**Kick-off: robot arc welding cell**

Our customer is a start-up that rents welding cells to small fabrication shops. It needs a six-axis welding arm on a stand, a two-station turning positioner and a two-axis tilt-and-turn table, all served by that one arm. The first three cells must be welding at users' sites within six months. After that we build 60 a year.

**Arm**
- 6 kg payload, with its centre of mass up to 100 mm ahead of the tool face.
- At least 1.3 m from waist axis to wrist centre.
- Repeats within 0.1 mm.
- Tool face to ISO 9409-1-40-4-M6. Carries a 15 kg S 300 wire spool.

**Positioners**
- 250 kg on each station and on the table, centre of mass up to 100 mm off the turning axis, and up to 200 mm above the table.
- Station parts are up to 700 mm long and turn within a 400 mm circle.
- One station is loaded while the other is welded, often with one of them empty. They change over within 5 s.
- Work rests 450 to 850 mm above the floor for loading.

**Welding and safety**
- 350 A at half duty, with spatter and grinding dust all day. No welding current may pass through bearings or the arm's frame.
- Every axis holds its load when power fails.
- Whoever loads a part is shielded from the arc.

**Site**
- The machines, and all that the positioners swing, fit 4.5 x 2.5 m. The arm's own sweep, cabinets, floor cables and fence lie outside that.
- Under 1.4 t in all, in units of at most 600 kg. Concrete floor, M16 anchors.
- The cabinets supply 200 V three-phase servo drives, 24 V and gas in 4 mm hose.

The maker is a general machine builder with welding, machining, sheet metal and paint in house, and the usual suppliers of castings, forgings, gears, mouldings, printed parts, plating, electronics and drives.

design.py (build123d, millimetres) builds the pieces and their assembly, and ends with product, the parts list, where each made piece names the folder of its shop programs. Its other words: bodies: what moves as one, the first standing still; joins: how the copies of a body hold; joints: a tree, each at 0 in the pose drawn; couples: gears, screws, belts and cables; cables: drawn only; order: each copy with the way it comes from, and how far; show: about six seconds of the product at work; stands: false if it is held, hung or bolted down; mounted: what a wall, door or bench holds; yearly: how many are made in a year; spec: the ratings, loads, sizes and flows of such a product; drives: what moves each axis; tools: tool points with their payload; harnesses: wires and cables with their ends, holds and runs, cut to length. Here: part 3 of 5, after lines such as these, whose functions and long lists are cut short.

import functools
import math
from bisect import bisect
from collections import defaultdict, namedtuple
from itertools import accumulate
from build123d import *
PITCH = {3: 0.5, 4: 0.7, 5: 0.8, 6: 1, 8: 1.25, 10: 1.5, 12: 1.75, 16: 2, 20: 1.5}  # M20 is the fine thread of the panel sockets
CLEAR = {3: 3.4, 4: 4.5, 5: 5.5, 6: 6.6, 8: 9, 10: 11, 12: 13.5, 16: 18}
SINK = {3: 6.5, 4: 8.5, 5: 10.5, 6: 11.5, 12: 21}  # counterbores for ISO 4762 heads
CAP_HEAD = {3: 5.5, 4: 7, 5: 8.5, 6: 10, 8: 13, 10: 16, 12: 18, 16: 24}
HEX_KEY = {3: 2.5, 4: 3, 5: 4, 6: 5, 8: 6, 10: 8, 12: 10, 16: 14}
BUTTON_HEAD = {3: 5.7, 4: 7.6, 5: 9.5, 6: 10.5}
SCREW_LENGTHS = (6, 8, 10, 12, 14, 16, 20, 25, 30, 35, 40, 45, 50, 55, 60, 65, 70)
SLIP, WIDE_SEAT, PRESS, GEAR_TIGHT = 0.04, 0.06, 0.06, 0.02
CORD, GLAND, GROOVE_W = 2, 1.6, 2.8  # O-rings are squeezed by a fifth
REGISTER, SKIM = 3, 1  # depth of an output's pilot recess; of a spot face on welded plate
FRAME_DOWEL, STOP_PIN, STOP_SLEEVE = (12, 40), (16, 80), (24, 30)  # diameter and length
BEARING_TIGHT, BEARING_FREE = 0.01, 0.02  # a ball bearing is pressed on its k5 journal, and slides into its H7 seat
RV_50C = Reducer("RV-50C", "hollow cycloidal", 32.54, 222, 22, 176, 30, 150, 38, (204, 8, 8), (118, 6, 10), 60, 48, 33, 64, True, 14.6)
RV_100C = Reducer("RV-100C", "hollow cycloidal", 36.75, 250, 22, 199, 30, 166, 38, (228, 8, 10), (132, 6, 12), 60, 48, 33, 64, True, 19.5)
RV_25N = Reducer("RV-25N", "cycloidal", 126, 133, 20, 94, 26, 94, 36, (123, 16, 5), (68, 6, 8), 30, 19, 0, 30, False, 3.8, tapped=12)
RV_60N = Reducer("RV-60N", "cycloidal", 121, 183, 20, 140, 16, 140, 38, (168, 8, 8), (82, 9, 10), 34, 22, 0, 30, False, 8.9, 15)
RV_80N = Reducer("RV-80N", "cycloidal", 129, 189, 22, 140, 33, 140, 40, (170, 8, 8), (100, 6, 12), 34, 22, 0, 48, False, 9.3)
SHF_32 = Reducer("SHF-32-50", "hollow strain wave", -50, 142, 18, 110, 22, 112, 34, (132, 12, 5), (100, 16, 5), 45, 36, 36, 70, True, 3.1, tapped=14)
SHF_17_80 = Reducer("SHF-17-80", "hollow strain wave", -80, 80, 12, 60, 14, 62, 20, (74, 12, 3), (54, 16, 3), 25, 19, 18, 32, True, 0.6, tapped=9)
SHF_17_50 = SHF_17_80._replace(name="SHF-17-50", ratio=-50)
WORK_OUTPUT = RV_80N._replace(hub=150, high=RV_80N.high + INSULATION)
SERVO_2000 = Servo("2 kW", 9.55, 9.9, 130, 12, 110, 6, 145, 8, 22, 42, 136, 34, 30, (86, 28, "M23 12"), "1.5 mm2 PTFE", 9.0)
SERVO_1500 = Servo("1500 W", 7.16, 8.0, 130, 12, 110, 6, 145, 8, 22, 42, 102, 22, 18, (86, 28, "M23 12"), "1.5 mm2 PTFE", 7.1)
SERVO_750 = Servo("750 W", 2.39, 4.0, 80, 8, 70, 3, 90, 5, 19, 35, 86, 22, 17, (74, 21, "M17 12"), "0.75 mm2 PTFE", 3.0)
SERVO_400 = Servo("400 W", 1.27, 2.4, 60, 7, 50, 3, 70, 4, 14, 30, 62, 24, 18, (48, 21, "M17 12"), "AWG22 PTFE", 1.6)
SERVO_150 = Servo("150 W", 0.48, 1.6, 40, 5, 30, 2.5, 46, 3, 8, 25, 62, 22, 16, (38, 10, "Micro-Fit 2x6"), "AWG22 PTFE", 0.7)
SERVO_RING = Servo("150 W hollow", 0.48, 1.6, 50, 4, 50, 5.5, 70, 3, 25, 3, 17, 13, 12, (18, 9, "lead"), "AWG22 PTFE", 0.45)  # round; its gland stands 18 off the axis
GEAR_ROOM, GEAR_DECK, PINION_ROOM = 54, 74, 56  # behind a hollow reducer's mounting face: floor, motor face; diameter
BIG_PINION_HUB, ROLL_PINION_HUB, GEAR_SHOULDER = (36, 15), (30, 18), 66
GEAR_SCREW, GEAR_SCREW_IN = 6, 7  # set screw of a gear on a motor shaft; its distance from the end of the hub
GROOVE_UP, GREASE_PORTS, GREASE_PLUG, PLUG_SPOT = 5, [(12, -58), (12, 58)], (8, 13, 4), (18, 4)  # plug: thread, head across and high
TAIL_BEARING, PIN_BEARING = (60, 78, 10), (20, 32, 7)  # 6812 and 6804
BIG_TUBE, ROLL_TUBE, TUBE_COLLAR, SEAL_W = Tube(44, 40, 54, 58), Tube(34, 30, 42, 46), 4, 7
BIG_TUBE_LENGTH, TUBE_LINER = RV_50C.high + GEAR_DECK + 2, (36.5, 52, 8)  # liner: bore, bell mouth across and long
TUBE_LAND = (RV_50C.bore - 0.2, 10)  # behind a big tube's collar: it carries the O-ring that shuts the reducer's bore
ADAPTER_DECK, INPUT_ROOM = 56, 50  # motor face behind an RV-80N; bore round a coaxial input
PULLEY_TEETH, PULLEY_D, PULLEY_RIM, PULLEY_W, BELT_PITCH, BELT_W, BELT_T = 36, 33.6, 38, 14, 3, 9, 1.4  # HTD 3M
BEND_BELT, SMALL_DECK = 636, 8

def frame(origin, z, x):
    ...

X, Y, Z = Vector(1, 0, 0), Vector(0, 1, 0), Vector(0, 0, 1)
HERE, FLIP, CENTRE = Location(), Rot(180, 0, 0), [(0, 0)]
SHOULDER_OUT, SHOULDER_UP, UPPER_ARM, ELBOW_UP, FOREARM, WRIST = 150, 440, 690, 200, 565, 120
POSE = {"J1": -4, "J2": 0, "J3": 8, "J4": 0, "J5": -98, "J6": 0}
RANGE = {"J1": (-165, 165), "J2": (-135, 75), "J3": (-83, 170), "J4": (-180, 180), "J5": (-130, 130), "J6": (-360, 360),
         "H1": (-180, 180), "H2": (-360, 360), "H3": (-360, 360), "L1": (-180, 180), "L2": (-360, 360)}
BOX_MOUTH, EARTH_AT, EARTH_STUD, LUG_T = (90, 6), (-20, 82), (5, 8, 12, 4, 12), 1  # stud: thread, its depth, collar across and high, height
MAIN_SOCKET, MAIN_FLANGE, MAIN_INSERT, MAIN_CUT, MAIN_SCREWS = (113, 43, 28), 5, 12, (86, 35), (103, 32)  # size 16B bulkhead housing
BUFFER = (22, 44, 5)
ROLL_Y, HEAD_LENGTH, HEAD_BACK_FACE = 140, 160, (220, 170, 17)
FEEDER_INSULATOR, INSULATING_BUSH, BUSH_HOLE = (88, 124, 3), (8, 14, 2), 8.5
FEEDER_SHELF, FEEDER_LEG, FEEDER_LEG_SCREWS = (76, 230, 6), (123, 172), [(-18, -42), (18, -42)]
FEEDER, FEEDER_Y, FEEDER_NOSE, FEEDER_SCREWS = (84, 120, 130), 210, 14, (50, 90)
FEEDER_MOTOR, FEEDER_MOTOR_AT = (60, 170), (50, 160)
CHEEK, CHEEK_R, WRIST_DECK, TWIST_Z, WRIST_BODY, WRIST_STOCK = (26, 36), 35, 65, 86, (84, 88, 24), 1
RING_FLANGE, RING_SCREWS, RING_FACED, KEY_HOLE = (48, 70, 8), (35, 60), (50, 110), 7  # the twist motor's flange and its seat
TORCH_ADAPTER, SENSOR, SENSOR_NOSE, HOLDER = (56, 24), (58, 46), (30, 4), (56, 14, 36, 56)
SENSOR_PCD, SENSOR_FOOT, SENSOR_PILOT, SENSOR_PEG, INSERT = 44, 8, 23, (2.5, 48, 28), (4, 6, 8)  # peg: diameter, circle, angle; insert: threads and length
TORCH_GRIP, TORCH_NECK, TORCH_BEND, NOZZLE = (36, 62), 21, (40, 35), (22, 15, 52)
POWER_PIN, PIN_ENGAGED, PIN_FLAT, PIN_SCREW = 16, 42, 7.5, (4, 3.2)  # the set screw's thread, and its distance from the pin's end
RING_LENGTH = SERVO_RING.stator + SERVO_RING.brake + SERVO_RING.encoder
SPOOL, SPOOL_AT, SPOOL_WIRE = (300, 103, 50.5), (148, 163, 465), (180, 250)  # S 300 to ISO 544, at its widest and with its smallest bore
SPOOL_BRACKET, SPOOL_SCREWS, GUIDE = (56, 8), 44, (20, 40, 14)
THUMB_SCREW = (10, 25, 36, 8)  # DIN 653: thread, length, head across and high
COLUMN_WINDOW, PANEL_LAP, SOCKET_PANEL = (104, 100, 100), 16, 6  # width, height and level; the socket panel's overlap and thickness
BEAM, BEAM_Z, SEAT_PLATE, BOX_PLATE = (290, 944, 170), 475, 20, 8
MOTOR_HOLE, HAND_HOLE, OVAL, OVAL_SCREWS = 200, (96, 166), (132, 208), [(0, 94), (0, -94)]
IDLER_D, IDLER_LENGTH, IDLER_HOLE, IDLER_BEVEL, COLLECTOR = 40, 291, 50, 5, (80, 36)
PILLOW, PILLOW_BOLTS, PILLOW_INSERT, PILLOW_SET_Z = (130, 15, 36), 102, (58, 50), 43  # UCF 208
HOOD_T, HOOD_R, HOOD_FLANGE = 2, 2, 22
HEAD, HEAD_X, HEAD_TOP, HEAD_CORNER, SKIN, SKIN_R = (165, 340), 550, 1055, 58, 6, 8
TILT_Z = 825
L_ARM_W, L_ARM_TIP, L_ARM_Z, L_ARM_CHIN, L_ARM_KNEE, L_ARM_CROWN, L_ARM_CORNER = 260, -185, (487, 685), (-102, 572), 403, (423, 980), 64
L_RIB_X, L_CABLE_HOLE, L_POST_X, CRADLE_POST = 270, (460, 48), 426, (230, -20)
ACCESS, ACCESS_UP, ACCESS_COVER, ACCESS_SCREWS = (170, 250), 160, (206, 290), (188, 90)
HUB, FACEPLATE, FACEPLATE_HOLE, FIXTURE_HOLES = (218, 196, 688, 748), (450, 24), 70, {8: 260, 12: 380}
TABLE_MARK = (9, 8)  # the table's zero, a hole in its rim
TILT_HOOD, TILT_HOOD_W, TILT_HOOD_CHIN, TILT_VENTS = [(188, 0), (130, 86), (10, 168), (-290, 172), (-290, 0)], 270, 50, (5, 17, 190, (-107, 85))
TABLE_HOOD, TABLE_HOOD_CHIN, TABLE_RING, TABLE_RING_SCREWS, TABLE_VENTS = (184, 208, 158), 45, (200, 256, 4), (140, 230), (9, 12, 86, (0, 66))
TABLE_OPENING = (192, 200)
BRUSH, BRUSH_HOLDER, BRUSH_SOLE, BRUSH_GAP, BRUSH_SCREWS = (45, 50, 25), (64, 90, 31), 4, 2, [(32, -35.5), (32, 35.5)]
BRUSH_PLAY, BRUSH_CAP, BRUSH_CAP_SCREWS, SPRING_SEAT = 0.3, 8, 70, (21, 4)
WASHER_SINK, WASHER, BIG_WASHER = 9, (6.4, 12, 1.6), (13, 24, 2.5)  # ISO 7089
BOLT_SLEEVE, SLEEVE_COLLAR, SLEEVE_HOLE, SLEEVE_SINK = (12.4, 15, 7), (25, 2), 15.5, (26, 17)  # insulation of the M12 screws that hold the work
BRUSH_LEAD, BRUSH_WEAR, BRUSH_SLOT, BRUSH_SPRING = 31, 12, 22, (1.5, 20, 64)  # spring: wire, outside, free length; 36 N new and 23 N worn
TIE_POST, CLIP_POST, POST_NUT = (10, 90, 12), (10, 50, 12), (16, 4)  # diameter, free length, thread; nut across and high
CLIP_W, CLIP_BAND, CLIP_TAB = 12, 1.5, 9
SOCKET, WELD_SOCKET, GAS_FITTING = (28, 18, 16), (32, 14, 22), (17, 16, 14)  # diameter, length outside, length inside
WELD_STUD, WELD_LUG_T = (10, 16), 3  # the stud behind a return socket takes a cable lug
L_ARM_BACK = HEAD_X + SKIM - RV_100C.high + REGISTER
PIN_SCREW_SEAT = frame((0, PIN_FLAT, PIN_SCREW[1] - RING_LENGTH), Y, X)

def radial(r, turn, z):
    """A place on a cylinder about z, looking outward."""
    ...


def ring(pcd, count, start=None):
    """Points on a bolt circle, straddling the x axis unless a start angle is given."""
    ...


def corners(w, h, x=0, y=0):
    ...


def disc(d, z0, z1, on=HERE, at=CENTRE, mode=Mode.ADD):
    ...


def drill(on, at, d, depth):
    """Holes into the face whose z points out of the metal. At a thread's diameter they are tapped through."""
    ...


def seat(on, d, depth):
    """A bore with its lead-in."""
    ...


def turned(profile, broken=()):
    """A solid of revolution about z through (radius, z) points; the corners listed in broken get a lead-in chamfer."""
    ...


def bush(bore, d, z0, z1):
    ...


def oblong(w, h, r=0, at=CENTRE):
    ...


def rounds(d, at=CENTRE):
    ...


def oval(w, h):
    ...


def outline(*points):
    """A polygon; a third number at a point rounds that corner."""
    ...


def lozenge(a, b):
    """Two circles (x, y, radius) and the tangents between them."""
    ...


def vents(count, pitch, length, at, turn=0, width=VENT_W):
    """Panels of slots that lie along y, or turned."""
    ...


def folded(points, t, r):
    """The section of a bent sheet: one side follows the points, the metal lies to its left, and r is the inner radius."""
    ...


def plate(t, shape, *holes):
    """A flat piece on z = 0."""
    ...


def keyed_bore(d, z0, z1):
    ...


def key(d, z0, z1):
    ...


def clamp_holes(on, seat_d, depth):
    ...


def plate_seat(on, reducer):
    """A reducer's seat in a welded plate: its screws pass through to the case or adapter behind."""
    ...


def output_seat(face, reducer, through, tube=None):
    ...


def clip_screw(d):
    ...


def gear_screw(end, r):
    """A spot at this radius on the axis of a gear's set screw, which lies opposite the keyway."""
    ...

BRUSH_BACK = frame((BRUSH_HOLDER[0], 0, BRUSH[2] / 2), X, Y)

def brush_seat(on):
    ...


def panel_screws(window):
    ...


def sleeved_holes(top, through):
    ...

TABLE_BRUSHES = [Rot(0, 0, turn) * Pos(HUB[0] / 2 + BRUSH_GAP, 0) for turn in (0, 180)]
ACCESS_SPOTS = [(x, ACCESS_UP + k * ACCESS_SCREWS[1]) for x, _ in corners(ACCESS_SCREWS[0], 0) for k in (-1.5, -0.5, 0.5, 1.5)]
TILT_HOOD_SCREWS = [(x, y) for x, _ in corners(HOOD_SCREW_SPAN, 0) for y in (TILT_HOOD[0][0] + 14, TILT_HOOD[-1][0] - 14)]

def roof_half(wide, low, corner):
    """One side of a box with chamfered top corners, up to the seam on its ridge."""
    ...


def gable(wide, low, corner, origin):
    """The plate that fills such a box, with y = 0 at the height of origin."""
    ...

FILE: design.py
def make_far_cradle_side():
    low, high = L_ARM_Z
    shape = outline((L_ARM_TIP, high), (L_ARM_TIP, L_ARM_CHIN[1], SKIN + SKIN_R), (L_ARM_CHIN[0], low, SKIN + SKIN_R), (L_ARM_BACK, low), (L_ARM_BACK, HEAD_TOP),
                    (L_ARM_CROWN[0], HEAD_TOP), L_ARM_CROWN, (L_ARM_KNEE, high))
    with BuildPart() as side:
        extrude(Plane.YZ * roof_half(L_ARM_W, low, L_ARM_CORNER), amount=L_ARM_BACK, both=True)
        extrude(Plane.XZ * shape, amount=L_ARM_W, both=True, mode=Mode.INTERSECT)
    return side.part


def make_near_cradle_side():
    with BuildPart() as side:
        mirror(make_far_cradle_side(), Plane.XZ)
    return side.part


def make_cradle_back():
    with BuildPart() as back:
        extrude(gable(L_ARM_W, L_ARM_Z[0], L_ARM_CORNER, TILT_Z), amount=-SEAT_PLATE)
        output_seat(Rot(0, 0, 90), RV_100C, SEAT_PLATE, BIG_TUBE)
        clamp_holes(HERE, RV_100C.hub, SEAT_PLATE)
    return back.part


def make_cradle_deck():
    end, half = L_ARM_BACK - SEAT_PLATE, L_ARM_W / 2 - SKIN
    with BuildPart() as deck:
        extrude(outline((L_ARM_TIP, -half), (end, -half), (end, half), (L_ARM_TIP, half)), amount=-SEAT_PLATE)
        plate_seat(Pos(0, 0, -SKIM) * Rot(0, 0, -90), RV_80N)
        drill(HERE, [(L_CABLE_HOLE[0], 0)], L_CABLE_HOLE[1], SEAT_PLATE)
        drill(HERE, [(L_POST_X, 0), CRADLE_POST], TIE_POST[0], SEAT_PLATE)
        for brush in TABLE_BRUSHES:
            brush_seat(brush)
    return deck.part


def make_cradle_floor():
    end, half = L_ARM_BACK - SEAT_PLATE, L_ARM_W / 2 - SKIN
    start, (w, h) = L_ARM_CHIN[0] + 8, TABLE_OPENING
    shape = outline((start, -half), (end, -half), (end, half), (start, half), (start, h / 2), (w / 2, h / 2, 30), (w / 2, -h / 2, 30), (start, -h / 2))
    return plate(SKIN, shape, rounds(6, corners(*TABLE_RING_SCREWS)))


def make_cradle_nose():
    with BuildPart() as nose:
        extrude(Plane.XZ * folded([(L_ARM_TIP, L_ARM_Z[1] - SEAT_PLATE), (L_ARM_TIP, L_ARM_CHIN[1]), (L_ARM_CHIN[0], L_ARM_Z[0])], SKIN, SKIN_R), amount=L_ARM_W / 2 - SKIN, both=True)
    return nose.part


def make_cradle_rib():
    return plate(SKIN, oblong(L_ARM_W - 2 * SKIN, L_ARM_Z[1] - L_ARM_Z[0] - SEAT_PLATE - SKIN), oblong(160, 110, 30))


def make_cradle_front():
    return plate(SKIN, gable(L_ARM_W, L_ARM_Z[1], L_ARM_CORNER, L_ARM_Z[1]), oblong(*ACCESS, 15, [(0, ACCESS_UP)]), rounds(6, ACCESS_SPOTS))


def make_access_cover():
    return plate(HOOD_T, oblong(*ACCESS_COVER, 8, [(0, ACCESS_UP)]), rounds(CLEAR[6], ACCESS_SPOTS))


def make_oval_cover():
    return plate(HOOD_T, oval(*OVAL), rounds(CLEAR[6], OVAL_SCREWS))


def make_table_hub():
    """z = 0 bears on the insulator; the return brushes run on its skirt."""
    output, register = L_ARM_Z[1] - SKIM + WORK_OUTPUT.high, WORK_OUTPUT.hub / 2
    r, skirt, low, top, bore, pilot = HUB[0] / 2, HUB[1] / 2, HUB[2] - output, HUB[3] - output, INPUT_ROOM / 2, (FACEPLATE_HOLE - SLIP) / 2
    with BuildPart() as hub:
        add(turned([(bore, 0), (register, 0), (register, -REGISTER), (skirt, -REGISTER), (skirt, low), (r, low), (r, top), (pilot, top), (pilot, top + 5), (bore, top + 5)], (2, 5, 6, 8)))
        drill(Pos(0, 0, top), ring(*RV_80N.out[:2]), SLEEVE_HOLE, top)
    return hub.part


def make_faceplate():
    d, t = FACEPLATE
    with BuildPart() as table:
        add(turned([(FACEPLATE_HOLE / 2, 0), (d / 2, 0), (d / 2, t), (FACEPLATE_HOLE / 2, t)], (2, 3)))
        sleeved_holes(Pos(0, 0, t), t)
        drill(radial(d / 2, 0, t / 2), CENTRE, *TABLE_MARK)
        for m, pcd in FIXTURE_HOLES.items():
            drill(Pos(0, 0, t), ring(pcd, 6), m, t)  # fixture holes
    return table.part


def make_tilt_hood_wrap():
    (top, _), (low, _), half = TILT_HOOD[0], TILT_HOOD[-1], TILT_HOOD_W / 2 - HOOD_T
    chin = half - TILT_HOOD_CHIN
    with BuildPart() as wrap:
        extrude(Plane.YZ * folded([(low - HOOD_FLANGE, 0), *TILT_HOOD[::-1], (top + HOOD_FLANGE, 0)], HOOD_T, HOOD_R), amount=half, both=True)
        flank = [(chin, 2 * low), (chin, low + 6), (half, low + 6 + TILT_HOOD_CHIN, HOOD_R + 1), (half, 2 * top)]
        extrude(outline(*flank, *[(-x, *rest) for x, *rest in flank[::-1]]), amount=HEAD[1], mode=Mode.INTERSECT)
        drill(Pos(0, 0, HOOD_T), TILT_HOOD_SCREWS, CLEAR[6], HOOD_T)
    return wrap.part

def make_far_tilt_hood_side():
    (top, _), (low, _), half = TILT_HOOD[0], TILT_HOOD[-1], TILT_HOOD_W / 2 - HOOD_T
    count, pitch, length, at = TILT_VENTS
    with BuildPart() as side:
        extrude(folded([(half, top), (half, low + 6 + TILT_HOOD_CHIN), (half - TILT_HOOD_CHIN, low + 6)], HOOD_T, HOOD_R), amount=HEAD[1])
        extrude(Plane.YZ * outline(*TILT_HOOD), amount=TILT_HOOD_W, mode=Mode.INTERSECT)
        extrude(Plane.YZ * vents(count, pitch, length, [at], 90, 9), amount=TILT_HOOD_W, mode=Mode.SUBTRACT)
    return side.part


def make_near_tilt_hood_side():
    with BuildPart() as side:
        mirror(make_far_tilt_hood_side(), Plane.YZ)
    return side.part


def table_hood_profile():
    half, deep = TABLE_HOOD[0] / 2, TABLE_HOOD[2]
    return [(-half, 0), (-half, TABLE_HOOD_CHIN - deep), (TABLE_HOOD_CHIN - half, -deep), (half, -deep), (half, 0)]


def make_table_hood_wrap():
    with BuildPart() as wrap:
        extrude(Plane.XZ * folded(table_hood_profile(), HOOD_T, HOOD_R), amount=TABLE_HOOD[1] / 2 - HOOD_T, both=True)
    return wrap.part


def make_table_hood_side():
    return plate(HOOD_T, outline(*[(x, z, HOOD_R + HOOD_T) if z else (x, z) for x, z in table_hood_profile()]), vents(*TABLE_VENTS[:3], [(TABLE_VENTS[3][0], -TABLE_VENTS[3][1])]))


def make_table_hood_ring():
    return plate(TABLE_RING[2], oblong(*TABLE_RING[:2], 6), oblong(TABLE_HOOD[0] - 14, TABLE_HOOD[1] - 14, 6), rounds(CLEAR[6], corners(*TABLE_RING_SCREWS)))


# ================================================================ bought parts
def make_screw(standard, m, length):
    tip = min(0.12 * m, 0.6)
    shank = [(m / 2, 0), (m / 2, tip - length), (m / 2 - tip, -length), (0, -length)]
    if standard == "ISO4762":
        r, high, socket = CAP_HEAD[m] / 2, m, HEX_KEY[m]
        head = [(0, high), (0.9 * r, high), (r, 0.9 * high), (r, 0)]
    else:
        r, high, socket = BUTTON_HEAD[m] / 2, 0.55 * m, 0.6 * m
        head = [(0, high), (0.45 * r, high), (0.9 * r, 0.4 * high), (r, 0.15 * high), (r, 0)]
    with BuildPart() as screw:
        add(turned(head + shank))
        with BuildSketch(Plane.XY.offset(high)):
            RegularPolygon(socket / 2, 6, major_radius=False)
        extrude(amount=-0.55 * high, mode=Mode.SUBTRACT)
    return screw.part


def make_lock_nut(m, flats, high):
    with BuildPart() as nut:
        with BuildSketch():
            RegularPolygon(flats / 2, 6, major_radius=False)
            Circle(m / 2, mode=Mode.SUBTRACT)
        extrude(amount=high)
    return nut.part


def make_ring(bore, d, w):
    return plate(w, rounds(d), rounds(bore))


def ball_track(r, w):
    """Where a bearing's rings meet: the balls in their grooves, drawn as a vee."""
    return [(r, w / 2 + 1), (r + 1, w / 2), (r, w / 2 - 1)]


def make_bearing_inner(sizes, inner):
    bore, _, w = sizes
    return turned([(bore / 2, 0), (bore / 2, w), (inner / 2, w), *ball_track(inner / 2, w), (inner / 2, 0)])


def make_bearing_outer(sizes, inner):
    _, d, w = sizes
    shield, rim = inner / 2 + 0.05, d / 2 - 2
    return turned([(d / 2, 0), (d / 2, w), (rim, w), (rim, w - 0.3), (shield, w - 0.3), *ball_track(shield, w), (shield, 0.3), (rim, 0.3), (rim, 0)])


def make_dowel(d, long):
    return turned([(0, 0), (d / 2, 0), (d / 2, long), (0, long)], (1, 2))


def make_stop_pin():
    (d, long), (sleeve, padded) = STOP_PIN, STOP_SLEEVE
    return turned([(0, 0), (sleeve / 2, 0), (sleeve / 2, -padded), (d / 2, -padded), (d / 2, -long), (0, -long)], (1, 2, 4))


def make_thumb_screw():
    m, long, d, high = THUMB_SCREW
    with BuildPart() as screw:
        add(turned([(0, -long), (m / 2, -long), (m / 2, 0), (0, 0)], (1,)))
        add(plate(high, rounds(d), rounds(2, ring(d + 0.6, 30))))
    return screw.part


def make_lip_seal(tube):
    r, rim = tube.d / 2, tube.seal / 2 + 0.02
    return turned([(rim, 0), (rim, SEAL_W), (rim - 2, SEAL_W), (rim - 2, 2), (r + 3, 2), (r + 1.5, SEAL_W - 1), (r, SEAL_W - 2), (r + 1, 0)])


def make_o_ring(inside):
    with BuildPart() as seal:
        Torus((inside + CORD) / 2, CORD / 2)
    return seal.part


def o_ring_groove(pilot, z):
    add(Pos(0, 0, z - GROOVE_W / 2) * make_ring(pilot - 2 * GLAND, pilot, GROOVE_W), mode=Mode.SUBTRACT)


def bearing_track(reducer, play):
    """Where a reducer's case meets its output: the main bearing, drawn as a vee."""
    r, middle = reducer.pilot * 0.42 - play, (reducer.thick - reducer.deep) / 2
    return [(r, reducer.thick), (r, middle + 3), (r + 3, middle), (r, middle - 3), (r, -reducer.deep)]


def make_reducer_case(reducer):
    pilot, rim = (reducer.pilot - SLIP) / 2, reducer.flange / 2
    with BuildPart() as case:
        add(turned([(pilot, -reducer.deep), (pilot, 0), (rim, 0), (rim, reducer.thick), *bearing_track(reducer, 0)], (0, 3)))
        drill(Pos(0, 0, reducer.thick), ring(*reducer.case[:2]), CLEAR[reducer.case[2]], reducer.thick)
        if reducer.pilot > SHF_17_80.pilot:
            o_ring_groove(reducer.pilot, GROOVE_UP - reducer.deep)
    return case.part


def make_reducer_output(reducer):
    hub, track, room = (reducer.hub - SLIP) / 2, bearing_track(reducer, 0.05), reducer.shaft / 2 + 2.05
    bore, end, back = reducer.bore / 2 if reducer.hollow else 0, reducer.thick - 2, 1 - reducer.deep - reducer.heel
    with BuildPart() as output:
        add(turned([(bore, reducer.high), (hub, reducer.high), (hub, reducer.thick + 1), (track[0][0], reducer.thick + 1), *track[1:-1],
                    (track[0][0], back), (room, back), (room, end + 0.05), (bore, end + 0.05)], (0, 1) if reducer in (RV_50C, RV_100C) else (1,)))
        drill(Pos(0, 0, reducer.high), ring(*reducer.out[:2]), reducer.out[2], 2 * reducer.out[2])
    return output.part


def make_reducer_input(reducer):
    """The wave generator or centre shaft of a hollow unit; the bored input gear of a coaxial one."""
    end = reducer.thick - 2
    with BuildPart() as shaft:
        if reducer.hollow:
            disc(reducer.shaft + 4, -reducer.shoulder, end)
            disc(reducer.shaft + (BEARING_TIGHT if reducer.shaft == TAIL_BEARING[0] else 0.02), -reducer.tail, end)
            if reducer.shaft == TAIL_BEARING[0]:
                disc(reducer.shaft + GEAR_TIGHT, 1 - GEAR_ROOM, end)
            key(reducer.shaft, -reducer.shoulder - 13, -reducer.shoulder - 1)
            disc(reducer.bore, -reducer.tail, end, mode=Mode.SUBTRACT)
        else:
            disc(reducer.shaft + 4, -reducer.tail, end)
            keyed_bore(reducer.bore, -reducer.tail, 36 - reducer.tail)
            drill(gear_screw(-reducer.tail, reducer.shaft), CENTRE, GEAR_SCREW, reducer.shaft)
    return shaft.part


def servo_section(servo):
    """The square frame, relieved at the corners for screws and driver."""
    relief = CAP_HEAD[servo.m] + 2
    with BuildSketch() as sketch:
        Rectangle(servo.square, servo.square)
        add(oblong(3 * relief, 3 * relief, relief / 2, ring(servo.pcd + 2 * math.sqrt(2) * relief, 4)), mode=Mode.SUBTRACT)
    return sketch.sketch


def servo_mouth(servo):
    """The mouth of the angled socket; z is the way the plug comes out."""
    back, d, _ = servo.socket
    if servo is SERVO_RING:
        return Pos(-back, 0, -RING_LENGTH - 2) * FLIP
    return frame((servo.square / 2 + d / 2 + 1, d / 2 + 2, -back), Y, Z)


def make_stator(servo):
    back, d, _ = servo.socket
    with BuildPart() as stator:
        extrude(oblong(servo.square, servo.square, servo.square / 7), amount=-servo.plate)
        extrude(servo_section(servo), amount=-servo.stator)
        disc(servo.pilot - SLIP, 0, servo.spigot)
        if servo.pilot == SERVO_1500.pilot:
            o_ring_groove(servo.pilot, servo.spigot / 2)
        extrude(servo_mouth(servo) * oblong(max(d, 22), d + 2, d / 3, [(0, -1.5)]), amount=-d - 2)
        drill(HERE, ring(servo.pcd, 4), CLEAR[servo.m], servo.plate)
        disc(servo.shaft + 3.1, -servo.stator, servo.spigot, mode=Mode.SUBTRACT)
        disc(servo.square / 2 + 1, -servo.stator, -servo.plate, mode=Mode.SUBTRACT)
    return stator.part


def make_rotor(servo):
    """Keyed shaft, magnet pack, brake disc and code wheel."""
    back = -servo.stator - servo.brake
    with BuildPart() as rotor:
        disc(servo.shaft + (0.02 if servo is SERVO_150 else -0.02), 0, servo.reach)
        key(servo.shaft, servo.reach / 2, servo.reach - 2)
        disc(servo.shaft + 3, back - 6, servo.spigot + 1)
        disc(servo.square / 2, 0.1 - servo.stator, -servo.plate - 0.1)
        disc(servo.square * 0.6, back + 2, back + 6)
        disc(servo.square * 0.4, back - 8, back - 6)
    return rotor.part


def make_brake(servo):
    back = -servo.stator - servo.brake
    with BuildPart() as brake:
        extrude(Pos(0, 0, back) * servo_section(servo), amount=servo.brake)
        disc(servo.shaft + 3.1, back, -servo.stator, mode=Mode.SUBTRACT)
        disc(servo.square * 0.6 + 2, back, back + 6.3, mode=Mode.SUBTRACT)
    return brake.part


def make_encoder(servo):
    back, r = -servo.stator - servo.brake, servo.square * 0.4
    with BuildPart() as encoder:
        disc(2 * r, back - servo.encoder, back)
        fillet(encoder.edges().group_by(Axis.Z)[0], 3)
        disc(2 * r - 5, back - 10, back, mode=Mode.SUBTRACT)
    return encoder.part


def make_ring_stator():
    """The twist motor is a frameless kit in a flanged can, and lies round the torch's power pin."""
    servo = SERVO_RING
    with BuildPart() as stator:
        add(bush(servo.shaft + 6.1, servo.pilot - SLIP, -servo.stator, servo.spigot))
        add(Pos(0, 0, -servo.plate) * plate(servo.plate, oblong(*RING_FLANGE), rounds(servo.pilot - 10), rounds(CLEAR[servo.m], corners(*RING_SCREWS))))
    return stator.part


def make_ring_rotor():
    """Magnet ring, brake disc and code ring on a sleeve that slides over the key of the reducer's hollow shaft, with retaining compound."""
    servo = SERVO_RING
    back, floor = -servo.stator - servo.brake, TWIST_Z - SHF_17_50.tail - WRIST_DECK - 1
    with BuildPart() as rotor:
        disc(servo.shaft + 6, 0.1 - servo.stator, servo.reach)
        disc(servo.shaft - 2, back - 5, 0)
        disc(servo.square * 0.8, back + 2, back + 5)
        disc(servo.square * 0.7, back - 5, back - 3.5)
        disc(SHF_17_50.bore, back - 5, 0, mode=Mode.SUBTRACT)
        keyed_bore(servo.shaft, floor, servo.reach)
        disc(servo.shaft + WIDE_SEAT, floor, servo.reach, mode=Mode.SUBTRACT)
    return rotor.part


def make_ring_brake():
    servo = SERVO_RING
    back = -servo.stator - servo.brake
    with BuildPart() as brake:
        add(bush(servo.shaft - 1.9, servo.square, back, -servo.stator))
        disc(servo.square * 0.8 + 2, back, back + 5.3, mode=Mode.SUBTRACT)
    return brake.part


def make_ring_encoder():
    """Its metal cap steadies the power pin, whose flat takes the set screw."""
    servo = SERVO_RING
    back = -servo.stator - servo.brake
    with BuildPart() as encoder:
        add(bush(POWER_PIN + 0.1, servo.square, -RING_LENGTH, back))
        disc(servo.square - 6, back - 5.5, back, mode=Mode.SUBTRACT)
        disc(servo.socket[1], -3, 0, servo_mouth(servo))
        disc(PIN_SCREW[0], -1, servo.square / 2, PIN_SCREW_SEAT, mode=Mode.SUBTRACT)
    return encoder.part


def make_pulley(bore, flanges):
    with BuildPart() as pulley:
        add(plate(PULLEY_W, rounds(PULLEY_D), rounds(1.8, ring(PULLEY_D - 0.5, PULLEY_TEETH))))
        for z in (0, PULLEY_W - 1.5)[:flanges]:
            disc(PULLEY_RIM, z, z + 1.5)
        keyed_bore(bore, 0, PULLEY_W)
    return pulley.part


def make_belt(centres):
    loop = lambda r: lozenge((0, 0, r), (centres, 0, r))
    return plate(BELT_W, loop(PULLEY_D / 2 + BELT_T), loop(PULLEY_D / 2))


def make_clip(d):
    axis = frame((0, 0, d / 2 + CLIP_BAND), Y, X)
    with BuildPart() as clip:
        Box(d / 2 + CLIP_TAB + 6, CLIP_W, 2, align=(Align.MAX, Align.CENTER, Align.MIN))
        disc(d + 2 * CLIP_BAND - 0.2, -CLIP_W / 2, CLIP_W / 2, axis)
        disc(d, -CLIP_W, CLIP_W, axis, mode=Mode.SUBTRACT)
        drill(Pos(0, 0, 2), clip_screw(d), CLEAR[5], 2)
    return clip.part


def make_buffer():
    w, h, t = BUFFER
    with BuildPart() as buffer:
        extrude(oblong(w, h, w / 2 - 0.5), amount=2 * t)
        fillet(buffer.edges().group_by(Axis.Z)[-1], 3)
        drill(Pos(0, 0, 2 * t), CENTRE, SINK[6], t + 1)
        drill(Pos(0, 0, 2 * t), CENTRE, CLEAR[6], 2 * t)
    return buffer.part


def make_socket(d, outside, inside, m=20, bore=0):
    """A round panel fitting with its thread toward -z."""
    return turned([(bore / 2, -inside), (m / 2, -inside), (m / 2, 0), (d / 2, 0), (d / 2, 5), (d / 2 - 2, 5), (d / 2 - 2, outside), (bore / 2, outside)])


def make_return_socket():
    m, long = WELD_STUD
    with BuildPart() as socket:
        add(make_socket(*WELD_SOCKET))
        disc(m, -WELD_SOCKET[2] - long, 0)
    return socket.part


def make_bolt_sleeve():
    (bore, d, long), (collar, t) = BOLT_SLEEVE, SLEEVE_COLLAR
    return turned([(bore / 2, t), (collar / 2, t), (collar / 2, 0), (d / 2, 0), (d / 2, -long), (bore / 2, -long)])


def make_grease_plug():
    m, d, high = GREASE_PLUG
    with BuildPart() as plug:
        add(turned([(0, -m), (m / 2, -m), (m / 2, 0), (d / 2, 0), (d / 2, high), (0, high)], (1, 4)))
        with BuildSketch(Plane.XY.offset(high)):
            RegularPolygon(m / 4, 6, major_radius=False)
        extrude(amount=-high, mode=Mode.SUBTRACT)
    return plug.part


def make_insulating_bush():
    d, collar, t = INSULATING_BUSH
    return turned([(WASHER[0] / 2, t), (collar / 2, t), (collar / 2, 0), (d / 2, 0), (d / 2, 0.2 - FEEDER_SHELF[2]), (WASHER[0] / 2, 0.2 - FEEDER_SHELF[2])])


def make_earth_stud():
    m, deep, d, collar, high = EARTH_STUD
    return turned([(0, -deep), (m / 2, -deep), (m / 2, 0), (d / 2, 0), (d / 2, collar), (m / 2, collar), (m / 2, high), (0, high)])


def make_main_socket():
    w, h, high = MAIN_SOCKET
    with BuildPart() as socket:
        add(plate(MAIN_FLANGE, oblong(w, h, 4), rounds(CLEAR[4], corners(*MAIN_SCREWS))))
        extrude(oblong(MAIN_CUT[0] + 8, h, 4), amount=high)
        extrude(oblong(MAIN_CUT[0] - 1, MAIN_CUT[1] - 1, 3), amount=-MAIN_INSERT)
    return socket.part


def make_pillow_housing():
    side, t, high = PILLOW
    with BuildPart() as housing:
        add(plate(t, oblong(side, side, 14), rounds(SLEEVE_HOLE, corners(PILLOW_BOLTS, PILLOW_BOLTS))))
        disc(PILLOW_BOLTS - 2, 0, high)
        disc(PILLOW_INSERT[0] + 0.1, 0, high, mode=Mode.SUBTRACT)
    return housing.part


def make_idler_insert():
    with BuildPart() as insert:
        add(make_ring(IDLER_D - 0.02, *PILLOW_INSERT))
        drill(frame((PILLOW_INSERT[0] / 2, 0, PILLOW_SET_Z), X, Y), CENTRE, 8, PILLOW_INSERT[0] / 2)
    return insert.part


def make_set_screw(m):
    with BuildPart() as screw:
        add(turned([(0, 0), (m / 2, 0), (m / 2, 0.6 - m), (m / 2 - 0.6, -m), (0, -m)]))
        with BuildSketch():
            RegularPolygon(m / 4, 6, major_radius=False)
        extrude(amount=-0.38 * m, mode=Mode.SUBTRACT)
    return screw.part


def make_brush(collector):
    """Its face is ground to the collector's diameter, and the spring sits in its back."""
    long, wide, high = BRUSH
    with BuildPart() as brush:
        extrude(Pos(0, 0, long) * oblong(wide, high, 1), amount=-long - wide / 4)
        disc(collector, -high, high, frame((0, 0, -collector / 2), Y, X), mode=Mode.SUBTRACT)
        drill(Pos(0, 0, long), CENTRE, *SPRING_SEAT)
    return brush.part


def make_collision_sensor():
    """The torch mount. Screws hold its housing by the foot; its sprung nose carries the torch, and tilts 8 degrees in a crash."""
    (d, long), (nose, gap) = SENSOR, SENSOR_NOSE
    with BuildPart() as sensor:
        add(plate(long, rounds(d), rounds(CLEAR[4], ring(SENSOR_PCD, 4))))
        drill(Pos(0, 0, long), ring(SENSOR_PCD, 4), SINK[4], long - SENSOR_FOOT)
        disc(nose, long, long + gap)
        disc(SENSOR_PILOT - SLIP, -REGISTER, 0)
        disc(SENSOR_PEG[0], -REGISTER, 0, at=ring(SENSOR_PEG[1], 1, SENSOR_PEG[2]))
        disc(POWER_PIN + 0.1, -REGISTER, PIN_ENGAGED + 0.1, mode=Mode.SUBTRACT)
        disc(POWER_PIN + 4.1, 1.9, 5.1, mode=Mode.SUBTRACT)
    return sensor.part


def make_power_pin():
    """The mount's standing part: a sheathed copper tube that runs back through the hollow wrist to the torch cable"""
    end = WRIST_DECK - RING_LENGTH - WRIST - TORCH_ADAPTER[1]
    with BuildPart() as pin:
        add(turned([(0, end), (POWER_PIN / 2, end), (POWER_PIN / 2, PIN_ENGAGED), (0, PIN_ENGAGED)], (1,)))
        disc(POWER_PIN + 4, 2, 5)
        with Locations((0, PIN_FLAT, end)):
            Box(POWER_PIN, 1, 2 * PIN_SCREW[1], align=(Align.CENTER, Align.MIN, Align.MIN), mode=Mode.SUBTRACT)
    return pin.part


def make_torch_holder():
    d, rim, neck, long = HOLDER
    with BuildPart() as holder:
        add(turned([(0, 0), (d / 2, 0), (d / 2, rim + 2), (d / 2 - 4, rim + 6), (d / 2 - 6, long - 8), (neck / 2, long), (0, long)]))
        drill(Pos(0, 0, long), ring(SENSOR_PCD, 4), SINK[4], long)  # the mount's screws and their driver pass right through
    return holder.part


NOZZLE_SEAT = Pos(TORCH_BEND[0], 0, TORCH_GRIP[1]) * Rot(0, TORCH_BEND[1], 0) * Pos(-TORCH_BEND[0], 0, 0)


def make_torch_neck():
    d, long = TORCH_GRIP
    with BuildPart() as neck:
        add(turned([(0, 0), (d / 2, 0), (d / 2, long - 10), (TORCH_NECK / 2 + 2, long), (0, long)]))
        revolve(Pos(0, 0, long) * rounds(TORCH_NECK), Axis((TORCH_BEND[0], 0, long), Y), TORCH_BEND[1])
    return neck.part


def make_gas_nozzle():
    d, tip, long = NOZZLE
    return turned([(0, 0), (d / 2, 0), (d / 2, long - 22), (tip / 2, long), (tip / 2 - 1, long), (d / 2 - 2, long - 22), (3, long - 22), (2, long - 2), (0, long - 2)])


FEEDER_PLACE = Pos(0, FEEDER_Y, FEEDER_LEG[0] + FEEDER_SHELF[2] + FEEDER_INSULATOR[2])
WIRE_LINE = ELBOW_UP - FEEDER_PLACE.position.Z


def make_wire_feeder():
    w, long, high = FEEDER
    (d, reach), (x, z) = FEEDER_MOTOR, FEEDER_MOTOR_AT
    with BuildPart() as feeder:
        extrude(oblong(w, long, 8), amount=high)
        extrude(Plane.XZ.offset(-20) * lozenge((x / 4, high - 20, d / 2 - 2), (x, z, d / 2 + 2)), amount=50)
        add(frame((x, 20, z), -Y, X) * turned([(0, 0), (d / 2, 0), (d / 2, reach - 10), (d / 2 - 10, reach), (0, reach)]))
        disc(24, -long / 2 - FEEDER_NOSE, long / 2 + FEEDER_NOSE, frame((0, 0, WIRE_LINE), Y, X))
        drill(FLIP, corners(*FEEDER_SCREWS), 6, 12)
    return feeder.part


def make_spool():
    (d, w, bore), drum = SPOOL, SPOOL_WIRE[0] / 2
    return turned([(bore / 2, 0), (d / 2, 0), (d / 2, 4), (drum, 4), (drum, w - 4), (d / 2, w - 4), (d / 2, w), (bore / 2, w)])


# ================================================================ the list of pieces
WHITE, BLACK, GREY, ORANGE, YELLOW = "#e6e3da paint", "#1c1c1c paint", "#4c4a48 paint", "#e03a14 paint", "#e0a018 paint"
STEEL, SHEET, GEAR_STEEL, IRON, CAST_ALLOY, ALLOY = "mild steel S235", "steel DC01", "alloy steel 42CrMo4", "ductile iron", "aluminium A356", "aluminium 6061-T6"
PIECES = {}


def made(material, finish, *names):
    for name in names:
        PIECES[name] = {"folder": name.lower().replace(" ", "_"), "material": material, "finish": finish}


def bought(name, what, finish, grams, material="steel", threads=()):
    PIECES[name] = {"bought": what, "finish": finish, "material": material, "grams": round(grams), "threads": list(threads)}


def thread(m, at, z0, z1, male=False):
    return [{"male": male, "d": m, "pitch": PITCH[m], "from": [x, y, z0], "to": [x, y, z1]} for x, y in at]


def radial_thread(m, x0, x1, z):
    return [{"male": False, "d": m, "pitch": PITCH[m], "from": [x0, 0, z], "to": [x1, 0, z]}]


made(IRON, WHITE, "Base", "Turret")
made(CAST_ALLOY, WHITE, "Upper arm", "Elbow", "Forearm")
made(CAST_ALLOY, BLACK, "Wrist yoke")
made(ALLOY, WHITE, "Fork plate", "Gear cover")
made(ALLOY, "aluminium", "Spool axle")
made("phenolic laminate", "#d4d6d8 paint", "Torch adapter")  # it keeps the welding voltage off the earthed arm
made("PA12", WHITE, "Bend belt cover")
made("acetal (POM)", "black plastic", "Tube liner")
made(SHEET, WHITE, "Hub cap", "Cable cover")
made(STEEL, WHITE, "Spool bracket", "Connector panel")
made(STEEL, BLACK, "Cable stay", "Feeder bracket", "Spool cap", "Leg", "Leg pad", "Riser", "Pedestal tube", "Pedestal top")
made(STEEL, GREY, "Floor plate", "Floor duct", "Pedestal foot")
made(STEEL, "zinc steel", "Motor plate")
made("steel C45", "zinc steel", "Tie post", "Clip post", "Loop post")
made(STEEL, "blackened steel", "Gear case", "Idler shaft", "Idler disc")
made(GEAR_STEEL, "steel", "Motor pinion", "Centre gear", "Roll pinion", "Roll gear")
made("steel C45", "steel", "Cable tube", "Roll tube", "Wrist pin")
made("steel C45", "nickel", "Table hub")
made("steel C45", "blackened steel", "Tool flange", "Motor adapter", "Drive disc", "Faceplate", "Roll flange", "Shoulder ring", "Elbow ring")
made(STEEL, ORANGE, "Column foot", "Column", "Column cap", "Beam floor", "Beam side", "Beam top", "Beam flange", "Cross arm face", "Cross arm back", "Cross arm strip", "Cross arm end",
     "Screen sheet", "Screen rail", "Screen post", "Screen strut", "Screen foot", "Sill foot", "Middle foot", "Sill", "Base rail", "Fork tube", "Base deck", "Post", "Gusset", "Foot rib", "Head rib",
     "Head floor", "Head side", "Head face", "Head back", "Far cradle side", "Near cradle side", "Cradle back", "Cradle deck", "Cradle floor", "Cradle nose", "Cradle rib", "Cradle front",
     "Column panel", "Post panel")
made(STEEL, YELLOW, "Fixture rail", "Fixture bar", "Centre hood ring", "Table hood ring")
made(SHEET, YELLOW, "Bearing cap wrap", "Bearing cap side", "Motor hood wrap", "Motor hood side", "Centre hood half", "Centre hood lid", "Oval cover", "Access cover",
     "Tilt hood wrap", "Far tilt hood side", "Near tilt hood side", "Table hood wrap", "Table hood side")
made("copper", "copper", "Collector")
made("phenolic laminate", "#2a1612 plastic", "Brush holder", "Brush cap", "Brush sole", "Feeder insulator", "Output insulator", "Bearing insulator")
made("spring steel", "steel", "Brush spring")
made("felt", "felt", "Brake felt")
made("FR4", "green plastic", "Battery board")
PIECES["Tie post"]["threads"] = PIECES["Clip post"]["threads"] = PIECES["Loop post"]["threads"] = thread(TIE_POST[0], CENTRE, POST_NUT[1] + 2, -TIE_POST[2], True)

for servo in (SERVO_2000, SERVO_1500, SERVO_750, SERVO_400, SERVO_150):
    what = f"AC servo motor {servo.name} 200 V, {servo.torque} N m, 5000 rpm at most, {servo.square} flange, with shaft seal, 24 V brake and absolute encoder"
    for part, share, finish in (("stator", 0.58, BLACK), ("rotor", 0.22, "steel"), ("brake", 0.16, BLACK), ("encoder", 0.04, "#38383a plastic")):
        bought(f"Servo {servo.name} {part}", what, finish, 1000 * servo.kg * share)
for part, share in (("stator", 0.45), ("rotor", 0.2), ("brake", 0.25), ("encoder", 0.1)):
    bought(f"Servo {SERVO_RING.name} {part}", f"hollow-shaft AC servo motor 150 W 200 V, {SERVO_RING.torque} N m, 5000 rpm at most, frame 50, with 24 V brake, absolute ring encoder and potted lead",
           "steel" if part == "rotor" else BLACK, 1000 * SERVO_RING.kg * share)
PIECES[f"Servo {SERVO_RING.name} encoder"]["threads"] = [{"male": False, "d": PIN_SCREW[0], "pitch": PITCH[PIN_SCREW[0]],
                                                          **{end: [0, r, PIN_SCREW[1] - RING_LENGTH] for end, r in (("from", SERVO_RING.square / 2), ("to", POWER_PIN / 2))}}]
for reducer in (RV_50C, RV_100C, RV_25N, RV_60N, RV_80N, SHF_32, SHF_17_80, SHF_17_50):
    what = f"{reducer.kind} reducer {reducer.name}, {abs(reducer.ratio)}:1, with its main bearing and main seal, and {'keyed hollow input shaft' if reducer.hollow else 'bored input gear'}"
    bought(f"{reducer.name} case", what, "blackened steel", 420 * reducer.kg)
    bought(f"{reducer.name} output", what, "steel", 535 * reducer.kg, threads=thread(reducer.out[2], ring(*reducer.out[:2]), reducer.high, reducer.high - 2 * reducer.out[2]))
    bought(f"{reducer.name} input", what, "steel", 45 * reducer.kg,
           threads=[] if reducer.hollow else radial_thread(GEAR_SCREW, -reducer.shaft / 2 - 2, -reducer.bore / 2, GEAR_SCREW_IN - reducer.tail))
bought("Tail bearing inner", "sealed ball bearing 6812 C3, 60 x 78 x 10", "steel", 45)
bought("Tail bearing outer", "sealed ball bearing 6812 C3, 60 x 78 x 10", "steel", 60)
PIECES["Pin bearing inner"] = PIECES["Pin bearing outer"] = {"bought": "BEARING 6804"}
for name, standard in (("Dowel", "ISO2338 6x12"), ("Standoff", "STANDOFF M3x10"), ("Set screw M8x8", "ISO4026 M8x8"), ("Set screw M6x6", "ISO4026 M6x6"),
                       ("Set screw M4x4", "ISO4026 M4x4"), ("Frame dowel", "ISO2338 12x40"), ("Washer M6", "ISO7089 M6"), ("Washer M12", "ISO7089 M12"),
                       ("Nut M5", "ISO4032 M5"), ("Nut M10", "ISO4032 M10")):
    PIECES[name] = {"bought": standard}
bought("Tube seal", "radial lip seal 44 x 58 x 7", "black rubber", 14, "rubber NBR")
bought("Roll seal", "radial lip seal 34 x 46 x 7", "black rubber", 9, "rubber NBR")
bought("Grease plug", "screw plug M8 with sealing ring", "zinc steel", 6, threads=thread(GREASE_PLUG[0], CENTRE, 0, -GREASE_PLUG[0], True))
bought("Insulating bush", "glass-epoxy insulating sleeve with collar, for M6", "#2a1612 plastic", 1, "FR4")
bought("Brake spring", "multi-turn wave spring with shim ends, 66 x 52, free length 14, 50 N at 5", "steel", 20)
bought("Motor pulley", "timing pulley HTD 3M, 36 teeth, one flange, bore 8 with keyway", "aluminium", 30, "aluminium")
bought("Input pulley", "timing pulley HTD 3M, 36 teeth, bore 25 with keyway", "aluminium", 15, "aluminium")
bought("Bend belt", f"timing belt HTD {BEND_BELT}-3M-9", "black rubber", 16, "rubber")
for size in (6, 8, 14, 17, 26):
    bought(f"Cable clip {size}", f"rubber-lined P-clip DIN 3016, {size} mm", "black rubber", size / 2)
bought("Buffer", "rubber stop pad 22 x 44, 90 Shore A", "black rubber", 9, "rubber NBR")
bought("Stop pin", "hardened and ground stop pin 16 h6 x 80 with bonded polyurethane sleeve 24 x 30", "#ddd8c8 plastic", 135)
bought("Thumb screw", "knurled screw DIN 653 M10 x 25", "blackened steel", 78, threads=thread(THUMB_SCREW[0], CENTRE, 0, -THUMB_SCREW[1], True))
bought("Thread insert", "steel thread insert M4, M6 outside, 8 long", "zinc steel", 1, threads=thread(INSERT[0], CENTRE, INSERT[2], 0) + thread(INSERT[1], CENTRE, INSERT[2], 0, True))
bought("Bolt sleeve", "glass-epoxy insulating sleeve with collar, for M12", "#2a1612 plastic", 2, "FR4")
bought("Main socket", "heavy-duty bulkhead connector, size 16B, crimp insert 72 poles and earth, 250 V 10 A", "zinc", 210, "aluminium")
bought("Servo socket", "M23 hybrid panel socket, M20 x 1.5", "nickel", 60, "brass", thread(20, CENTRE, 0, -SOCKET[2], True))
bought("Weld socket", "insulated welding panel socket 70 mm2, 500 A, M20 x 1.5", "black plastic", 110, "brass", thread(20, CENTRE, 0, -WELD_SOCKET[2], True))
bought("Return socket", "insulated welding panel socket 500 A, M20 x 1.5, with M10 stud for a cable lug", "black plastic", 125, "brass",
       thread(20, CENTRE, 0, -WELD_SOCKET[2], True) + thread(WELD_STUD[0], CENTRE, -WELD_SOCKET[2], -WELD_SOCKET[2] - WELD_STUD[1], True))
bought("Socket nut", "lock nut M20 x 1.5", "brass", 12, "brass", thread(20, CENTRE, 0, 5))
bought("Earth stud", "earthing stud M5 with captive toothed lock washer", "brass", 6, "brass",
       thread(EARTH_STUD[0], CENTRE, 0, -EARTH_STUD[1], True) + thread(EARTH_STUD[0], CENTRE, *EARTH_STUD[3:], True))
bought("Gas fitting", "bulkhead push-in fitting for 4 mm hose, M12", "brass", 18, "brass", thread(12, CENTRE, 0, -GAS_FITTING[2], True))
bought("Fitting nut", "lock nut M12", "brass", 5, "brass", thread(12, CENTRE, 0, 5))
bought("Post nut", "lock nut M10", "zinc steel", 5, threads=thread(CLIP_POST[0], CENTRE, 0, POST_NUT[1]))
bought("Liner guide", "insulating wire liner coupling, M12", "black plastic", 14, "PA6", thread(12, CENTRE, 0, -GUIDE[2], True))
bought("Idler housing", "flanged self-aligning bearing unit UCF 208", "#30425a paint", 1400, "cast iron")
bought("Idler insert", "flanged self-aligning bearing unit UCF 208", "steel", 550, threads=radial_thread(8, PILLOW_INSERT[0] / 2, IDLER_D / 2, PILLOW_SET_Z))
for name, collector in (("Brush", COLLECTOR[0]), ("Table brush", HUB[0])):
    bought(name, f"copper-graphite earthing brush 50 x 25 x 45 with terminal, faced for a ring of {collector}, 400 A", "copper", 310, "copper")
for name, finish, grams in (("Collision sensor", BLACK, 650), ("Power pin", "black plastic", 180), ("Torch holder", "aluminium", 270), ("Torch neck", "black plastic", 380), ("Gas nozzle", "#2c2420 paint", 90)):
    bought(name, "air-cooled robot MIG torch 350 A, 35 degrees, on an endless rotary mount with collision sensor", finish, grams, "brass")
bought("Wire feeder", "four-roll wire feeder 42 V 70 W with 24 V gas valve", "#26242a paint", 3400, "aluminium", thread(6, corners(*FEEDER_SCREWS), 0, 12))
bought("Spool", "spool S 300 with 15 kg of MIG wire 1.2", "#8c8686 plastic", 700, "PS")
bought("Wire coil", "spool S 300 with 15 kg of MIG wire 1.2", "copper", 15000)

# ================================================================ how it goes together
# Cap screws are class 12.9. All screws and set screws on moving links go in with thread locker, which no join names
PLACES, BODIES, JOINS, JOINTS, COUPLES, DRIVES, MOTORS, HOLDS, O_RINGS = defaultdict(list), {"ground": []}, [], [], [], [], {}, {}, {}


def point(place, *at):
    return list((place * Pos(*at)).position)


def way(place, direction=Z):
    return list((place * Pos(direction)).position - place.position)

class Bench:
    """A sub-assembly that is built aside, step by step, in the coordinates of one link."""

    def __init__(self, name, body, base=HERE):
        self.name, self.body, self.base, self.steps = name, body, base, []

    def copy(self, piece, place=HERE, body=None, **joined):
        PLACES[piece].append(self.base * place)
        name = f"{piece}-{len(PLACES[piece])}"
        BODIES.setdefault(body or self.body, []).append(name)
        JOINS.extend([name, other, how] for how, others in joined.items() for other in ([others] if isinstance(others, str) else others))
        return name

    def detour(self, *onward):
        """The last step's pieces first come in sideways under an overhang."""
        last = self.steps[-1]
        last["path"] = [list(Vector(*last.pop("from")) * last.pop("travel")), way(self.base, Vector(*onward))]

    def step(self, names, comes, travel):
        self.steps.append({"put": list(names), "from": way(self.base, Vector(*comes)), "travel": travel})
        return names

    def put(self, piece, place=HERE, comes=None, travel=300, body=None, **joined):
        return self.step([self.copy(piece, place, body, **joined)], comes or way(place), travel)[0]

    def take(self, bench, comes, travel=400):
        self.steps.append({"group": bench.name, "steps": bench.steps})
        self.step(["@" + bench.name], comes, travel)

    def screws(self, on, at, m, reach, standard="ISO4762", body=None):
        """The longest screws that reach no further than this from the face under their heads."""
        length = max(n for n in SCREW_LENGTHS if n <= reach)
        piece = f"{'Cap' if standard == 'ISO4762' else 'Button'} screw M{m}x{length}"
        PIECES[piece] = {"bought": f"{standard} M{m}x{length}", "finish": "blackened steel"}
        return self.step([self.copy(piece, on * Pos(x, y), body) for x, y in at], way(on), length + 2 * m)

    def several(self, piece, on, at):
        return self.step([self.copy(piece, on * Pos(*spot)) for spot in at], way(on), 20)

    def washered(self, face, at, reach):
        """M6 screws on washers, sunk in a face of laminate."""
        self.several("Washer M6", face * Pos(0, 0, -WASHER_SINK), at)
        self.screws(face * Pos(0, 0, WASHER[2] - WASHER_SINK), at, 6, reach)

    def sleeved(self, face, at, reach, body=None):
        """M12 screws on washers and insulating sleeves."""
        for piece, up in (("Bolt sleeve", 0), ("Washer M12", SLEEVE_COLLAR[1])):
            self.step([self.copy(piece, face * Pos(x, y, up), body) for x, y in at], way(face), 30)
        self.screws(face * Pos(0, 0, SLEEVE_COLLAR[1] + BIG_WASHER[2]), at, 12, reach + SLEEVE_COLLAR[1] + BIG_WASHER[2], body=body)

    def dowels(self, floor, at, seat, body=None):
        self.step([self.copy("Frame dowel", floor * Pos(x, y), body, press=seat) for x, y in at], way(floor), 70)

    def plugs(self, ports):
        """Headless plugs, set with thread sealant."""
        for mouth, _ in ports:
            self.put("Set screw M8x8", mouth, travel=12)

    def buttons(self, on, at, m, reach, body=None):
        return self.screws(on, at, m, reach, "ISO7380", body)

    def clip(self, name, d, place, reach=8):
        piece = self.put(f"Cable clip {d}", place, travel=30)
        if reach:
            self.buttons(place * Pos(0, 0, 2), clip_screw(d), 5, reach)
        HOLDS[name] = {"by": piece, "at": point(self.base * place, 0, 0, d / 2 + CLIP_BAND), "along": way(self.base * place, Y)}

    def post(self, name, place, wires, lead, travel=30, piece="Tie post"):
        """A tie post, and where the servos' wires and the welding return's lead are tied along it."""
        bench = Bench(f"{name} post", self.body, self.base * place)
        post = bench.put(piece)
        bench.put("Post nut", Rot(0, 0, 30), -Z, 20)
        self.take(bench, way(place), travel)
        for hold, at in ((name, wires), (f"return {name}", lead)):
            HOLDS[hold] = {"tie": post, "at": point(self.base * place, *at), "along": way(self.base * place)}

    def clip_post(self, name, d, place, thin_wall=False, lead=None):
        """A clip on a post that is screwed in and locked by its nut; the bundle runs along y on its +x side. lead: the size of a second clip, back to back, for the welding return."""
        bench = Bench(f"{name} clip", self.body, self.base * place)
        bench.put("Clip post")
        bench.put("Post nut", Pos(0, 0, -POST_NUT[1] * thin_wall) * Rot(0, 0, 30), -Z, 20)
        bench.clip(name, d, Pos(-clip_screw(d)[0][0], 0, CLIP_POST[1]), 0 if lead else 8)
        if lead:
            bench.clip(f"return {name}", lead, Rot(0, 0, 180) * Pos(-clip_screw(lead)[0][0], 0, CLIP_POST[1] + 2), 12)
        self.take(bench, way(place), 30)

    def o_ring(self, inside, place, travel=80):
        name = f"O-ring {inside:.0f}x{CORD}"
        bought(name, f"O-ring {inside:.0f} x {CORD} NBR", "black rubber", max(inside / 80, 1), "rubber NBR")
        O_RINGS[name] = inside
        self.put(name, place, travel=travel)

    def sealed_tube(self, reducer, place, holder):
        """The cable tube is pressed into what bears a hollow reducer's output, and its O-ring goes on over its free end."""
        collar = place * Pos(0, 0, reducer.high)
        tube = self.put("Cable tube", collar, way(place, -Z), press=holder)
        self.o_ring(reducer.bore - 2 * GLAND, collar * Pos(0, 0, -TUBE_LAND[1] / 2) * FLIP, BIG_TUBE_LENGTH)
        return tube

    def input_shaft(self, axis, reducer, place, gear):
        """The loose input shaft stands on the press's anvil while its gear and tail bearing go on, and then slides into the reducer from behind."""
        bench, behind = Bench(f"{axis} input shaft", f"{axis} input", self.base), way(place, -Z)
        shaft = bench.put(f"{reducer.name} input", place, behind)
        wheel = bench.put(gear, place * Pos(0, 0, -reducer.shoulder), behind, 80, press=shaft)
        journal, end = (wheel, HEAD_LENGTH) if gear == "Roll gear" else (shaft, GEAR_ROOM)
        bearing = place * Pos(0, 0, -end - TAIL_BEARING[2])
        bench.step([bench.copy("Tail bearing inner", bearing, press=journal), self.copy("Tail bearing outer", bearing)], behind, 40)
        self.take(bench, behind, 80)
        return [shaft, wheel]

    def reducer(self, axis, reducer, place, driven, turn=0, wall=0, gear=None):
        """Sets a reducer in its seat and screws its case down, through a wall if there is one. One that closes a grease room gets its O-ring and its geared input shaft first."""
        bench = Bench(f"{axis} reducer", self.body, self.base) if reducer.pilot > SHF_17_80.pilot else self
        parts = [self.copy(f"{reducer.name} case", place), self.copy(f"{reducer.name} output", place * Rot(0, 0, turn), driven)]
        if reducer.hollow and not gear:
            parts.append(self.copy(f"{reducer.name} input", place, f"{axis} input"))
        bench.step(parts, way(place), 200)
        if bench is not self:
            bench.o_ring(reducer.pilot - 2 * GLAND, place * Pos(0, 0, GROOVE_UP - reducer.deep) * FLIP)
            if gear:
                parts += bench.input_shaft(axis, reducer, place, gear)
            self.take(bench, way(place), 200)
        m = reducer.case[2]
        self.screws(place * Pos(0, 0, reducer.thick), ring(*reducer.case[:2]), m, reducer.thick + wall + (reducer.tapped or 2 * m) - 1.5 * PITCH[m])
        return parts

    def bolt_output(self, reducer, place, web, body=None):
        m = reducer.out[2]
        self.screws(place * Pos(0, 0, reducer.high + web), ring(*reducer.out[:2]), m, web + 2 * m - 1.5 * PITCH[m], body=body)

    def motor(self, axis, servo, place, turn=0):
        parts = [self.copy(f"Servo {servo.name} {part}", place) for part in ("stator", "brake", "encoder")]
        rotor = self.copy(f"Servo {servo.name} rotor", place * Rot(0, 0, turn), f"{axis} rotor")
        self.step([*parts, rotor], way(place, -Z), 250)
        if servo.pilot == SERVO_1500.pilot:
            self.o_ring(servo.pilot - 2 * GLAND, place * Pos(0, 0, servo.spigot / 2))
        MOTORS[axis] = (servo, parts[0], rotor, self.base * place)
        hinge(f"{axis} rotor", self.body, f"{axis} rotor", self.base * place)
        return rotor

    def face_seal(self, servo, place):
        """A short spigot has no groove: it squeezes an O-ring on the floor of its seat."""
        self.o_ring(servo.pilot - 2 * CORD, place * Pos(0, 0, servo.spigot + GLAND / 2) * FLIP)

    def bolt_motor(self, servo, place):
        self.screws(place * Pos(0, 0, -servo.plate) * FLIP, ring(servo.pcd, 4), servo.m, servo.plate + 1.7 * servo.m)

    def gear(self, axis, servo, piece, place, hub):
        """A gear slides onto the motor's keyed shaft, and its set screw holds it there."""
        gear = self.put(piece, place, travel=60, body=f"{axis} rotor")
        self.put("Set screw M6x6", place * gear_screw(-hub, servo.shaft / 2 + GEAR_SCREW), travel=12, body=f"{axis} rotor")
        return gear

    def fit_motor(self, axis, servo, place, reducer=None, deck=0):
        """A large servo gets its pinion, or the input gear of the reducer that lies a deck further on, before it goes in."""
        bench = Bench(f"{axis} motor", self.body, self.base)
        bench.motor(axis, servo, place)
        if reducer:
            driver = bench.gear(axis, servo, f"{reducer.name} input", place * Pos(0, 0, deck), reducer.tail)
        else:
            driver = bench.gear(axis, servo, "Motor pinion", place * Pos(0, 0, servo.spigot + 1 + BIG_PINION_HUB[1]), BIG_PINION_HUB[1])
        self.take(bench, way(place, -Z))
        self.bolt_motor(servo, place)
        return driver

    def tail_seal(self, floor, seal, housing):
        """The lip seal in a gear room's floor."""
        self.put(seal, floor * Pos(0, 0, -TAIL_BEARING[2] - 1 - SEAL_W), travel=100, press=housing)

    def belt_stage(self, axis, place, shaft, motor, rotor, belt):
        driven = self.put("Input pulley", place * Pos(0, 0, -SHF_17_80.tail), way(place, -Z), 20, f"{axis} input", press=shaft)
        driver = self.put("Motor pulley", motor * Pos(0, 0, SHF_17_80.shoulder - SMALL_DECK), travel=30, body=f"{axis} rotor", press=rotor)
        start, end = (Vector(*point(at, 0, 0, z)) for at, z in ((place, -SMALL_DECK), (motor, 0)))
        lies = frame(start, way(motor), end - start) * Pos(0, 0, SHF_17_80.shoulder - SMALL_DECK + (PULLEY_W - BELT_W) / 2)
        self.steps.append({"put": [loop := self.copy(belt, lies)], "in_place": "wound"})  # an endless belt, hooked over one pulley and slid onto the other
        COUPLES.append({"follows": f"{axis} rotor", "drive": f"{axis} input", "between": [driver, driven], "belt": loop})

    def brush_holder(self, place):
        self.put("Brush sole", place, travel=100)
        self.put("Brush holder", place * Pos(0, 0, BRUSH_SOLE), travel=100)
        self.washered(place * Pos(0, 0, BRUSH_SOLE + BRUSH_HOLDER[2]), BRUSH_SCREWS, 35)

    def brush(self, piece, place):
        """Once the collector is in, brush and spring slide into their holder from behind; they are changed the same way."""
        top = place * Pos(0, 0, BRUSH_SOLE)
        face = top * frame((-BRUSH_GAP, 0, BRUSH[2] / 2), X, Y)
        brush = self.put(piece, face, travel=80)
        self.put("Brush spring", face * Pos(0, 0, BRUSH[0] - SPRING_SEAT[1]), travel=40)
        self.put("Brush cap", top * BRUSH_BACK, travel=40)
        self.buttons(top * BRUSH_BACK * Pos(0, 0, BRUSH_CAP), corners(BRUSH_CAP_SCREWS, 0), 5, 20)
        return {"on": brush, "by": "screw", "at": point(self.base * top, BRUSH_LEAD, 0, 0), "out": way(self.base * top, -Z), "amps": 400, "mm2": 70}

    def sockets(self, piece, face, window, spots):
        """A panel with servo sockets, and the welding return's at the last spot. It is wired in front of its window, and then screwed on."""
        panel, front = Bench(piece.lower(), "ground", self.base * face), Pos(0, 0, SOCKET_PANEL)
        panel.put(piece)
        kinds = ["Servo socket"] * (len(spots) - 1) + ["Return socket"]
        sockets = [(panel.put(kind, front * Pos(*at), travel=60), panel.base * front * Pos(*at)) for kind, at in zip(kinds, spots)]
        panel.put("Nut M10", front * Pos(*spots[-1], -WELD_SOCKET[2] - WELD_LUG_T) * FLIP, travel=30)
        self.take(panel, way(face), 100)
        self.buttons(face * front, panel_screws(window), 5, 12, "ground")
        return sockets


def hinge(name, on, moves, place, **more):
    JOINTS.append({"name": name, "type": "hinge", "on": on, "moves": moves, "at": point(place), "axis": way(place), **more})


def servo_axis(axis, on, moves, place, reducer, parts, speed, spur=None, gears=None, sense=1):
    """A driven joint and its train. sense is -1 where motor and reducer case ride on the moving link."""
    servo, stator, rotor, _ = MOTORS[axis]
    hinge(axis, on, moves, place * FLIP if axis in ("J1", "H1") else place, range=[end - POSE.get(axis, 0) for end in RANGE[axis]])
    follower = f"{axis} {'input' if reducer.hollow else 'rotor'}"
    if reducer.hollow:
        hinge(follower, on if sense > 0 else moves, follower, place)
    COUPLES.insert(0, {"follows": follower, "drive": axis, "ratio": reducer.ratio * (1 if axis in ("J1", "H1") else sense), "between": [parts[2], parts[1]], "unit": True})
    stage = spur.wheel / spur.pinion if spur else 1
    if spur:
        COUPLES.append({"follows": f"{axis} rotor", "drive": follower, "ratio": -stage, "between": gears})
    geared = servo.torque * stage * abs(reducer.ratio) * EFFICIENCY[reducer.ratio > 0]
    spare = (servo.torque * stage - SEAL_DRAG.get(reducer.name, 0)) * abs(reducer.ratio)
    rated, peak = RATING[reducer.name]
    DRIVES.append({"joint": axis, "by": [stator, rotor], "rated": int(min(geared, spare, rated)), "peak": int(min(3 * geared, peak)), "speed": speed, "brake": True})


EFFICIENCY = {True: 0.8, False: 0.68}  # cycloidal, strain wave
SEAL_DRAG = {"SHF-17-80": 0.25, "SHF-17-50": 0.27}  # N m that the sealed hollow shaft takes without load
RATING = {"RV-50C": (490, 1225), "RV-100C": (980, 2450), "RV-25N": (245, 612), "RV-60N": (600, 1500), "RV-80N": (784, 1960), "SHF-32-50": (76, 216), "SHF-17-80": (22, 43), "SHF-17-50": (16, 34)}
